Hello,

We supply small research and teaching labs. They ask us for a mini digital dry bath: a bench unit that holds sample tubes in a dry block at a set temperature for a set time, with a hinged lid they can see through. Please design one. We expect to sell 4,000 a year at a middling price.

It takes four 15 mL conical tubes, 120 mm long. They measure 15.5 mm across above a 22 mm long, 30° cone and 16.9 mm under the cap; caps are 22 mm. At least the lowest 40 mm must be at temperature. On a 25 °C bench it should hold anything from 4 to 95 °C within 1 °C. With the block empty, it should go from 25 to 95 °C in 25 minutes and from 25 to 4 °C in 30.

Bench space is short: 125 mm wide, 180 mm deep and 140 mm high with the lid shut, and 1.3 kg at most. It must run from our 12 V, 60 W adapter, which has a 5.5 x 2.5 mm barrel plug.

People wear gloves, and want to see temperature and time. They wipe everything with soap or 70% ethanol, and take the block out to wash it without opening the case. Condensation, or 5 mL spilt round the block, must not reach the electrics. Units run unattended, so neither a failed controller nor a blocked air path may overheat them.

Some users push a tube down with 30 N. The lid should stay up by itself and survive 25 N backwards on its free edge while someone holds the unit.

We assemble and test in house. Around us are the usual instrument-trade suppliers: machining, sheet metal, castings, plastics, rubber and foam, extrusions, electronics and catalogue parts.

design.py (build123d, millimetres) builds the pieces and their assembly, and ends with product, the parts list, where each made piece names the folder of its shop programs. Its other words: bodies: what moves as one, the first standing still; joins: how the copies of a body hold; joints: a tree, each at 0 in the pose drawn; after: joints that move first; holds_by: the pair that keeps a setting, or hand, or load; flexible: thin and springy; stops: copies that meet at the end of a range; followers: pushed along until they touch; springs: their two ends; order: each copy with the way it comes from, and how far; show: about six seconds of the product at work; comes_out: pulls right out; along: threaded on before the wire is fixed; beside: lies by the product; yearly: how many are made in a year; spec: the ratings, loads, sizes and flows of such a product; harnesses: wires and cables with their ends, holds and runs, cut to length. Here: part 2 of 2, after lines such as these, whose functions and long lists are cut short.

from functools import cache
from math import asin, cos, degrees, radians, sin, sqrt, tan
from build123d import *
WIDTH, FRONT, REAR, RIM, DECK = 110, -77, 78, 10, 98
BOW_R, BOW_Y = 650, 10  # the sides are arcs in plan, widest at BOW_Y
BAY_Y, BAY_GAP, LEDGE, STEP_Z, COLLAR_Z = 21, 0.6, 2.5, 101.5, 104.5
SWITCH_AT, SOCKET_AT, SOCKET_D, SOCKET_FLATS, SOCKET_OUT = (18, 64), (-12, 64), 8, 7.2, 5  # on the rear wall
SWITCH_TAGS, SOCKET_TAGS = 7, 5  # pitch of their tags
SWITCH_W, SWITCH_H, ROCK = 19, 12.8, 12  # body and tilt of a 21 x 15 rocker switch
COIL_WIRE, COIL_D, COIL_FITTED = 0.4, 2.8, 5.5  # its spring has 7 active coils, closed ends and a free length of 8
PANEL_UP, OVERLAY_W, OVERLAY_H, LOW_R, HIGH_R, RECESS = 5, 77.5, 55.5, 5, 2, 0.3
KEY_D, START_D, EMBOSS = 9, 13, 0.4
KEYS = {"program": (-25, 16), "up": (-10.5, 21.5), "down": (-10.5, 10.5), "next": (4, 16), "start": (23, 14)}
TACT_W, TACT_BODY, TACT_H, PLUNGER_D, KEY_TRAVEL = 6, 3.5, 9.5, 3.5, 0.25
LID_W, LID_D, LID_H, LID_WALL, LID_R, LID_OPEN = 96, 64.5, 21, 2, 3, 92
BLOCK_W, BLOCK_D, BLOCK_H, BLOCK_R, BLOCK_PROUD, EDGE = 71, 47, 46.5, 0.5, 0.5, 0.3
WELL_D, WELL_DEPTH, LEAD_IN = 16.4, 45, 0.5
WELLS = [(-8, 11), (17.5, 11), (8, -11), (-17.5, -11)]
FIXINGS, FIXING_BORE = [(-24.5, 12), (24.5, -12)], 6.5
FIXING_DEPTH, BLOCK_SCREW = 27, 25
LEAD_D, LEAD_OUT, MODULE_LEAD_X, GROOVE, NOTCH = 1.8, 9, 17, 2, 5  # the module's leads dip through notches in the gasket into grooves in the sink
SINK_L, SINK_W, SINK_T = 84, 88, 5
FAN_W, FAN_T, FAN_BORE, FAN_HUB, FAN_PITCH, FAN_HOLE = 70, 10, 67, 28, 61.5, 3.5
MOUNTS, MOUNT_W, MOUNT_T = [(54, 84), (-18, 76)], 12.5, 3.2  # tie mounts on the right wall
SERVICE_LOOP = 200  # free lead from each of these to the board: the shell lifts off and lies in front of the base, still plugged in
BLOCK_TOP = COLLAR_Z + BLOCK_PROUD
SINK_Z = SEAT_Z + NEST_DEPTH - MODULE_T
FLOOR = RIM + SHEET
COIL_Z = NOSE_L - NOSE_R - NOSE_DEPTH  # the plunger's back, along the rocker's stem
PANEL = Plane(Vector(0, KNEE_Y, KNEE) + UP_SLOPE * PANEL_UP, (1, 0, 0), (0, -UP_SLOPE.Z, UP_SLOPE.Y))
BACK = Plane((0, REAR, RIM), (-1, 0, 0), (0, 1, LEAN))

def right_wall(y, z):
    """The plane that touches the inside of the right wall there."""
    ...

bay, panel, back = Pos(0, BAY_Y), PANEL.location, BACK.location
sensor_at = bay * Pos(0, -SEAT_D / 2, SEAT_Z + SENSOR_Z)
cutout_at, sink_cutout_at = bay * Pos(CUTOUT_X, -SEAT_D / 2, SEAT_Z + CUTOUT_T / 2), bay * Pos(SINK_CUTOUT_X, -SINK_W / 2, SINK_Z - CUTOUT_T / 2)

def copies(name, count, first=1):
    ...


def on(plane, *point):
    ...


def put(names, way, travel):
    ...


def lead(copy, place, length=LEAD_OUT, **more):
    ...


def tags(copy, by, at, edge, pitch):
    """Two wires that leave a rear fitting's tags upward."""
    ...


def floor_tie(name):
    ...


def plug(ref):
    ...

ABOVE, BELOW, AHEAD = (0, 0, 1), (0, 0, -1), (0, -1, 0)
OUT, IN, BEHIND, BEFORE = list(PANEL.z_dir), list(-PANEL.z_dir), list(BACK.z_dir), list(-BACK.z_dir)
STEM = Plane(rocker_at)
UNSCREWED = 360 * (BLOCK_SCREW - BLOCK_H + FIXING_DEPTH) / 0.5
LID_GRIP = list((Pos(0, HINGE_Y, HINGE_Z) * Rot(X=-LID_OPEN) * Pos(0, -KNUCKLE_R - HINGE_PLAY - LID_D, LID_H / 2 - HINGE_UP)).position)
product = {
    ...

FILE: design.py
    "followers": [  # the sprung plunger rides on the blade, and tips it shut on one side of the cradle and open on the other
        follower for way in (1, -1) for follower in (
            {"joint": "rocker plunger", "between": ["Rocker plunger-1", "Contact blade-1"], "toward": -1},
            {"joint": "contact", "between": ["Contact blade-1", "Rocker plunger-1"], "toward": way})
    ],
    "springs": [{"copy": "Rocker spring-1", "from": ["rocker plunger", on(STEM, 0, 0, COIL_Z)], "to": ["rocker", on(STEM, 0, 0, COIL_Z + COIL_FITTED)]}],
    "order": [
        put("Base-1", ABOVE, 10),
        put(copies("Pillar", 4), BELOW, 35),
        put(copies("Clinch nut", 4), ABOVE, 5),
        put(copies("Clinch nut", 2, 5), BEFORE, 5),
        put(copies("Foot", 4), BELOW, 5),
        put(copies("Foot screw", 4), BELOW, 15),
        put(copies("Tie mount", 3, 3), ABOVE, 5),
        put(["Fan-1", "Fan rotor-1"], ABOVE, 35),
        put(copies("Fan screw", 4), BELOW, 15),
        {"group": "stack", "steps": [
            put("Heat sink-1", ABOVE, 10),
            put("Sink cut-out-1", ABOVE, 10),
            put("Peltier module-1", ABOVE, 10),
            put("Gasket-1", ABOVE, 10),
            {"group": "seat", "steps": [put("Seat-1", ABOVE, 10), put("Sensor-1", AHEAD, 25), put("Thermal cut-out-1", BELOW, 10), put("Liner-1", ABOVE, 10)]},
            put("@seat", ABOVE, 10),
            *[put(copies(name, 2), BELOW, 40) for name in ("Insulating bush", "Clamp washer", "Spring washer", "Clamp screw")],
        ]},
        put("@stack", ABOVE, 25),
        put(copies("Sink screw", 4), ABOVE, 25),  # tightened in a jig that sets the liner true to the base's screw holes
        put("Sleeve-1", ABOVE, 60),
        {"group": "top", "steps": [
            put("Shell-1", ABOVE, 10),
            put(copies("Insert", 2), BELOW, 10),
            {"group": "board", "steps": [
                put("Control board-1", OUT, 10),
                *[put([f"Key switch-{k}", f"Key plunger-{k}"], OUT, 10) for k in range(1, 6)],
                put("Display-1", OUT, 10),
            ]},
            {"put": ["@board"], "path": [list(PANEL.z_dir * -15), [0, 0, -90]]},
            {"put": copies("Board screw", 4), "path": [list(PANEL.z_dir * -15), [0, 0, -90]]},
            put(["Power switch-1", "Rocker-1", "Rocker spring-1", "Rocker plunger-1", "Contact blade-1"], BEHIND, 25),
            {"put": ["DC socket-1"], "path": [list(BACK.z_dir * -10), [0, 0, -80]]},
            put("Socket nut-1", BEHIND, 10),
            {"put": copies("Tie mount", 2), "path": [[-5, 0, 0], [0, 0, -80]]},
            put("Pane-1", OUT, 10),
            put("Overlay-1", OUT, 10),
            put("Label-1", ABOVE, 10),
        ]},
        put("@top", ABOVE, 100),
        put(copies("Case screw", 2), BELOW, 15),
        put(copies("Case screw", 2, 3), BEHIND, 15),
        put("Lid-1", ABOVE, 15),
        put("Hinge pin-1", (-1, 0, 0), 50),
        put("Hinge pin-2", (1, 0, 0), 50),
        put("Block-1", ABOVE, 120),
        put(copies("Block screw", 2), ABOVE, 120),
        put(["Lifter-1", "Hex key-1"], (0, 1, 0), 20),
    ],
    "beside": ["Lifter-1", "Hex key-1"],
    "harnesses": [
        {"name": "Supply", "after": "Tie mount-2",  # the socket is soldered and sleeved on the bench; the switch takes push-on flags
         "ends": {"socket": tags("DC socket-1", "solder", SOCKET_AT, 1.25, SOCKET_TAGS), "switch": tags("Power switch-1", "flag", SWITCH_AT, 2.4, SWITCH_TAGS), "board": plug("J1")},
         "holds": {"fork": {"at": [28, 66, 87], "along": [1, 0, 0]},
                   **{f"tie{k}": {"tie": f"Tie mount-{k}", "at": on(right_wall(*m), 0, 0, MOUNT_T + 2), "along": AHEAD} for k, m in enumerate(MOUNTS, 1)}},
         "runs": [["switch", 60, "fork"], ["socket", 28, "fork"], ["fork", 30, "tie1", 80, "tie2", 55, "board"]],
         "wires": [["+12V_IN", "socket.1", "switch.1", "AWG20 red", 4.5], ["VIN", "switch.2", "board.1", "AWG20 red", 4.5], ["GND", "socket.2", "board.2", "AWG20 black", 4.5]]},
        {"name": "Module", "after": "Sleeve-1",
         "ends": {"board": plug("J2"),
                  "cutout": lead("Thermal cut-out-1", cutout_at, row=[1, 0, 0], pitch=2), "sink": lead("Sink cut-out-1", sink_cutout_at, row=[1, 0, 0], pitch=2),
                  **{name: lead("Peltier module-1", bay * Pos(x, -SINK_W / 2, SINK_Z - GROOVE / 2), 1) for name, x in (("minus", -MODULE_LEAD_X), ("plus", MODULE_LEAD_X))}},
         "holds": {"fork": {"at": [16, -32, 21], "along": [0, -1, -1]}, "tie": floor_tie("module")},
         "runs": [["cutout", 65, "fork"], ["sink", 28, "fork"], ["minus", 50, "fork"], ["plus", 28, "fork"],
                  {"via": ["fork", 12, "tie", SERVICE_LOOP, [24, -58, 17], [40, -50, 22], [36, -36, 30], [26, -50, 36], [8, -62, 30], [-6, -56, 28], [-2, -36, 36], "board"], "cover": "ties"}],
         "wires": [["OUT_A", "board.1", "cutout.1", "AWG20 PTFE white", 4.3], ["LINK", "board.2", "cutout.2", "AWG20 PTFE white", 4.3],
                   ["LINK", "board.3", "sink.1", "AWG20 PTFE blue", 4.3], ["SAFE", "board.4", "sink.2", "AWG20 PTFE blue", 4.3],
                   ["SAFE", "board.5", "minus.1", "AWG20 PTFE black", 4.3], ["FILTERED", "board.6", "plus.1", "AWG20 PTFE red", 4.3]]},
        {"name": "Sensor lead", "after": "Sleeve-1",
         "ends": {"board": plug("J3"), "probe": lead("Sensor-1", sensor_at, row=[1, 0, 0], pitch=0.9)},
         "holds": {"tie": floor_tie("sensor")},
         "runs": [{"via": ["probe", 60, [-10, -28, 48], "tie", SERVICE_LOOP, [-12, -66, 16], [-20, -60, 36], [-24, -38, 36], [-36, -26, 56], [-28, -18, 80], [-14, -18, 74], "board"], "cover": "twisted"}],
         "wires": [["NTC", "board.1", "probe.1", "AWG28 PTFE yellow", 0.001], ["GND", "board.2", "probe.2", "AWG28 PTFE yellow", 0.001]]},
        {"name": "Fan lead", "after": "Fan screw-4",
         "ends": {"board": plug("J4"), "fan": lead("Fan-1", bay * Pos(-15, -FAN_W / 2, FLOOR + FAN_T / 2), 0, row=[1, 0, 0], pitch=1.2)},
         "holds": {"tie": floor_tie("fan")},
         "runs": [["fan", 30, "tie", SERVICE_LOOP, [-38, -58, 17], [-43, -44, 22], [-42, -28, 22], [-34, -34, 30], [-32, -54, 30], [-42, -58, 38], [-43, -36, 36], "board"]],
         "wires": [["+12V", "board.1", "fan.1", "AWG26 red", 0.2], ["FAN_LOW", "board.2", "fan.2", "AWG26 black", 0.2]]},
    ],
    "show": [
        {"move": {"power": 2 * ROCK}, "light": True, "seconds": 0.4},
        {"move": {"lid": LID_OPEN}, "seconds": 1.5},
        {"move": {"start key": KEY_TRAVEL}, "seconds": 0.3},
        {"move": {"start key": 0}, "seconds": 0.3},
        {"move": {"fan": 1440}, "seconds": 2, "steady": True},
        {"move": {"lid": 0}, "seconds": 1.5},
    ],
    "spec": {
        "size": [WIDTH, 162, None], "grams": 1000,
        "volts": 12, "watts": 60,  # from a separate mains adapter
        "range_c": [0, 100], "hot": {"Block-1": 100, "Seat-1": 100},
        "meets": ["water", "ethanol"], "wetted": ["Block-1"],  # by spills and condensate only: the sample stays in its tube
        "mates": [],
        "loads": [{"joint": "lid", "newtons": 25}, {"on": "Block-1", "newtons": 30, "way": BELOW}],
        "acts": [
            {"act": "plug in", "mate": "barrel plug 5.5 x 2.5", "from": 0, "to": 10, "grip": "DC socket-1", "at": on(BACK, *SOCKET_AT, SOCKET_OUT), "hold": "Shell-1",
             "by": ["contact spring of the bought socket"], "curve": [[0, 0], [3, 3], [5, 8], [9, 6], [10, 12]], "source": "usual"},
            {"act": "switch on", "joint": "power", "from": 0, "to": 2 * ROCK, "grip": "Rocker-1", "at": on(BACK, SWITCH_AT[0] - 5.5, SWITCH_AT[1], 4.8), "hold": "Shell-1",
             "by": ["Rocker spring-1", ["Rocker plunger-1", "Contact blade-1"]], "curve": [[0, 4], [8.5, 2.8], [14, 0], [15.5, -0.6], [23.5, -1.6], [2 * ROCK, 4]], "source": "worked"},
            {"act": "shut lid", "joint": "lid", "from": 0, "to": LID_OPEN, "grip": "Lid-1", "at": LID_GRIP, "hold": "Shell-1",
             "by": [["Lid-1", "Hinge pin-1"], ["Lid-1", "Hinge pin-2"]], "curve": [[0, 0.05], [20, 0], [55, -0.09], [LID_OPEN, -0.14]], "source": "worked"},
            {"act": "open lid", "joint": "lid", "from": LID_OPEN, "to": 0, "grip": "Lid-1", "at": LID_GRIP, "hold": "Shell-1",
             "by": [["Lid-1", "Hinge pin-1"], ["Lid-1", "Hinge pin-2"]], "curve": [[LID_OPEN, 0.14], [55, 0.09], [20, 0], [0, -0.05]], "source": "worked"},
            {"act": "tube into hole", "mate": "tube 15", "from": 0, "to": WELL_DEPTH, "grip": "Block-1", "at": [WELLS[2][0], BAY_Y + WELLS[2][1], BLOCK_TOP], "hold": "Shell-1",
             "by": ["the tube's weight"], "curve": [[0, -0.2], [WELL_DEPTH - 1, -0.2], [WELL_DEPTH, 1]], "source": "worked"},
            {"act": "key press", "joint": "start key", "from": 0, "to": KEY_TRAVEL, "grip": "Key plunger-5", "at": on(PANEL, *KEYS["start"], EMBOSS - RECESS), "hold": "Shell-1",
             "by": ["dome of the bought switch", "embossed film"], "curve": [[0, 0.4], [0.15, 2.2], [0.22, 1.9], [KEY_TRAVEL, 2.6]], "source": "worked"},  # the finger is on the overlay, which first takes up the plunger's play
            {"act": "tube from hole", "mate": "tube 15", "from": WELL_DEPTH, "to": 0, "grip": "Block-1", "at": [WELLS[2][0], BAY_Y + WELLS[2][1], BLOCK_TOP], "hold": "Shell-1",
             "by": ["the tube's weight"], "curve": [[WELL_DEPTH, 0.5], [WELL_DEPTH - 2, 0.2], [0, 0.2]], "source": "worked"},
            {"act": "undo block screw", "joint": "block screw 1", "from": 0, "to": UNSCREWED, "grip": "Block screw-1",
             "at": [FIXINGS[0][0], BAY_Y + FIXINGS[0][1], BLOCK_TOP - FIXING_DEPTH + 3], "hold": "Shell-1",
             "by": [["Block screw-1", "Block-1"], ["Block screw-1", "Seat-1"], "Hex key-1"], "curve": [[0, 400], [30, 10], [UNSCREWED, 5]], "source": "usual"},
            {"act": "lift block", "joint": "block", "from": 0, "to": BLOCK_H + 3, "grip": "Block-1", "at": [0, BAY_Y, BLOCK_TOP], "hold": "Shell-1",
             "by": ["its weight, on the lifter"], "curve": [[0, 3.4], [BLOCK_H + 3, 3.4]], "source": "worked"},  # the hand holds Lifter-1, screwed five turns into the middle hole
            {"act": "lift", "mate": "bench", "from": 0, "to": 50, "grip": "Shell-1", "at": [WIDTH / 2 - 1, BOW_Y, 70], "by": ["its weight"], "curve": [[0, 11], [50, 11]], "source": "worked"},
        ],
    },
}
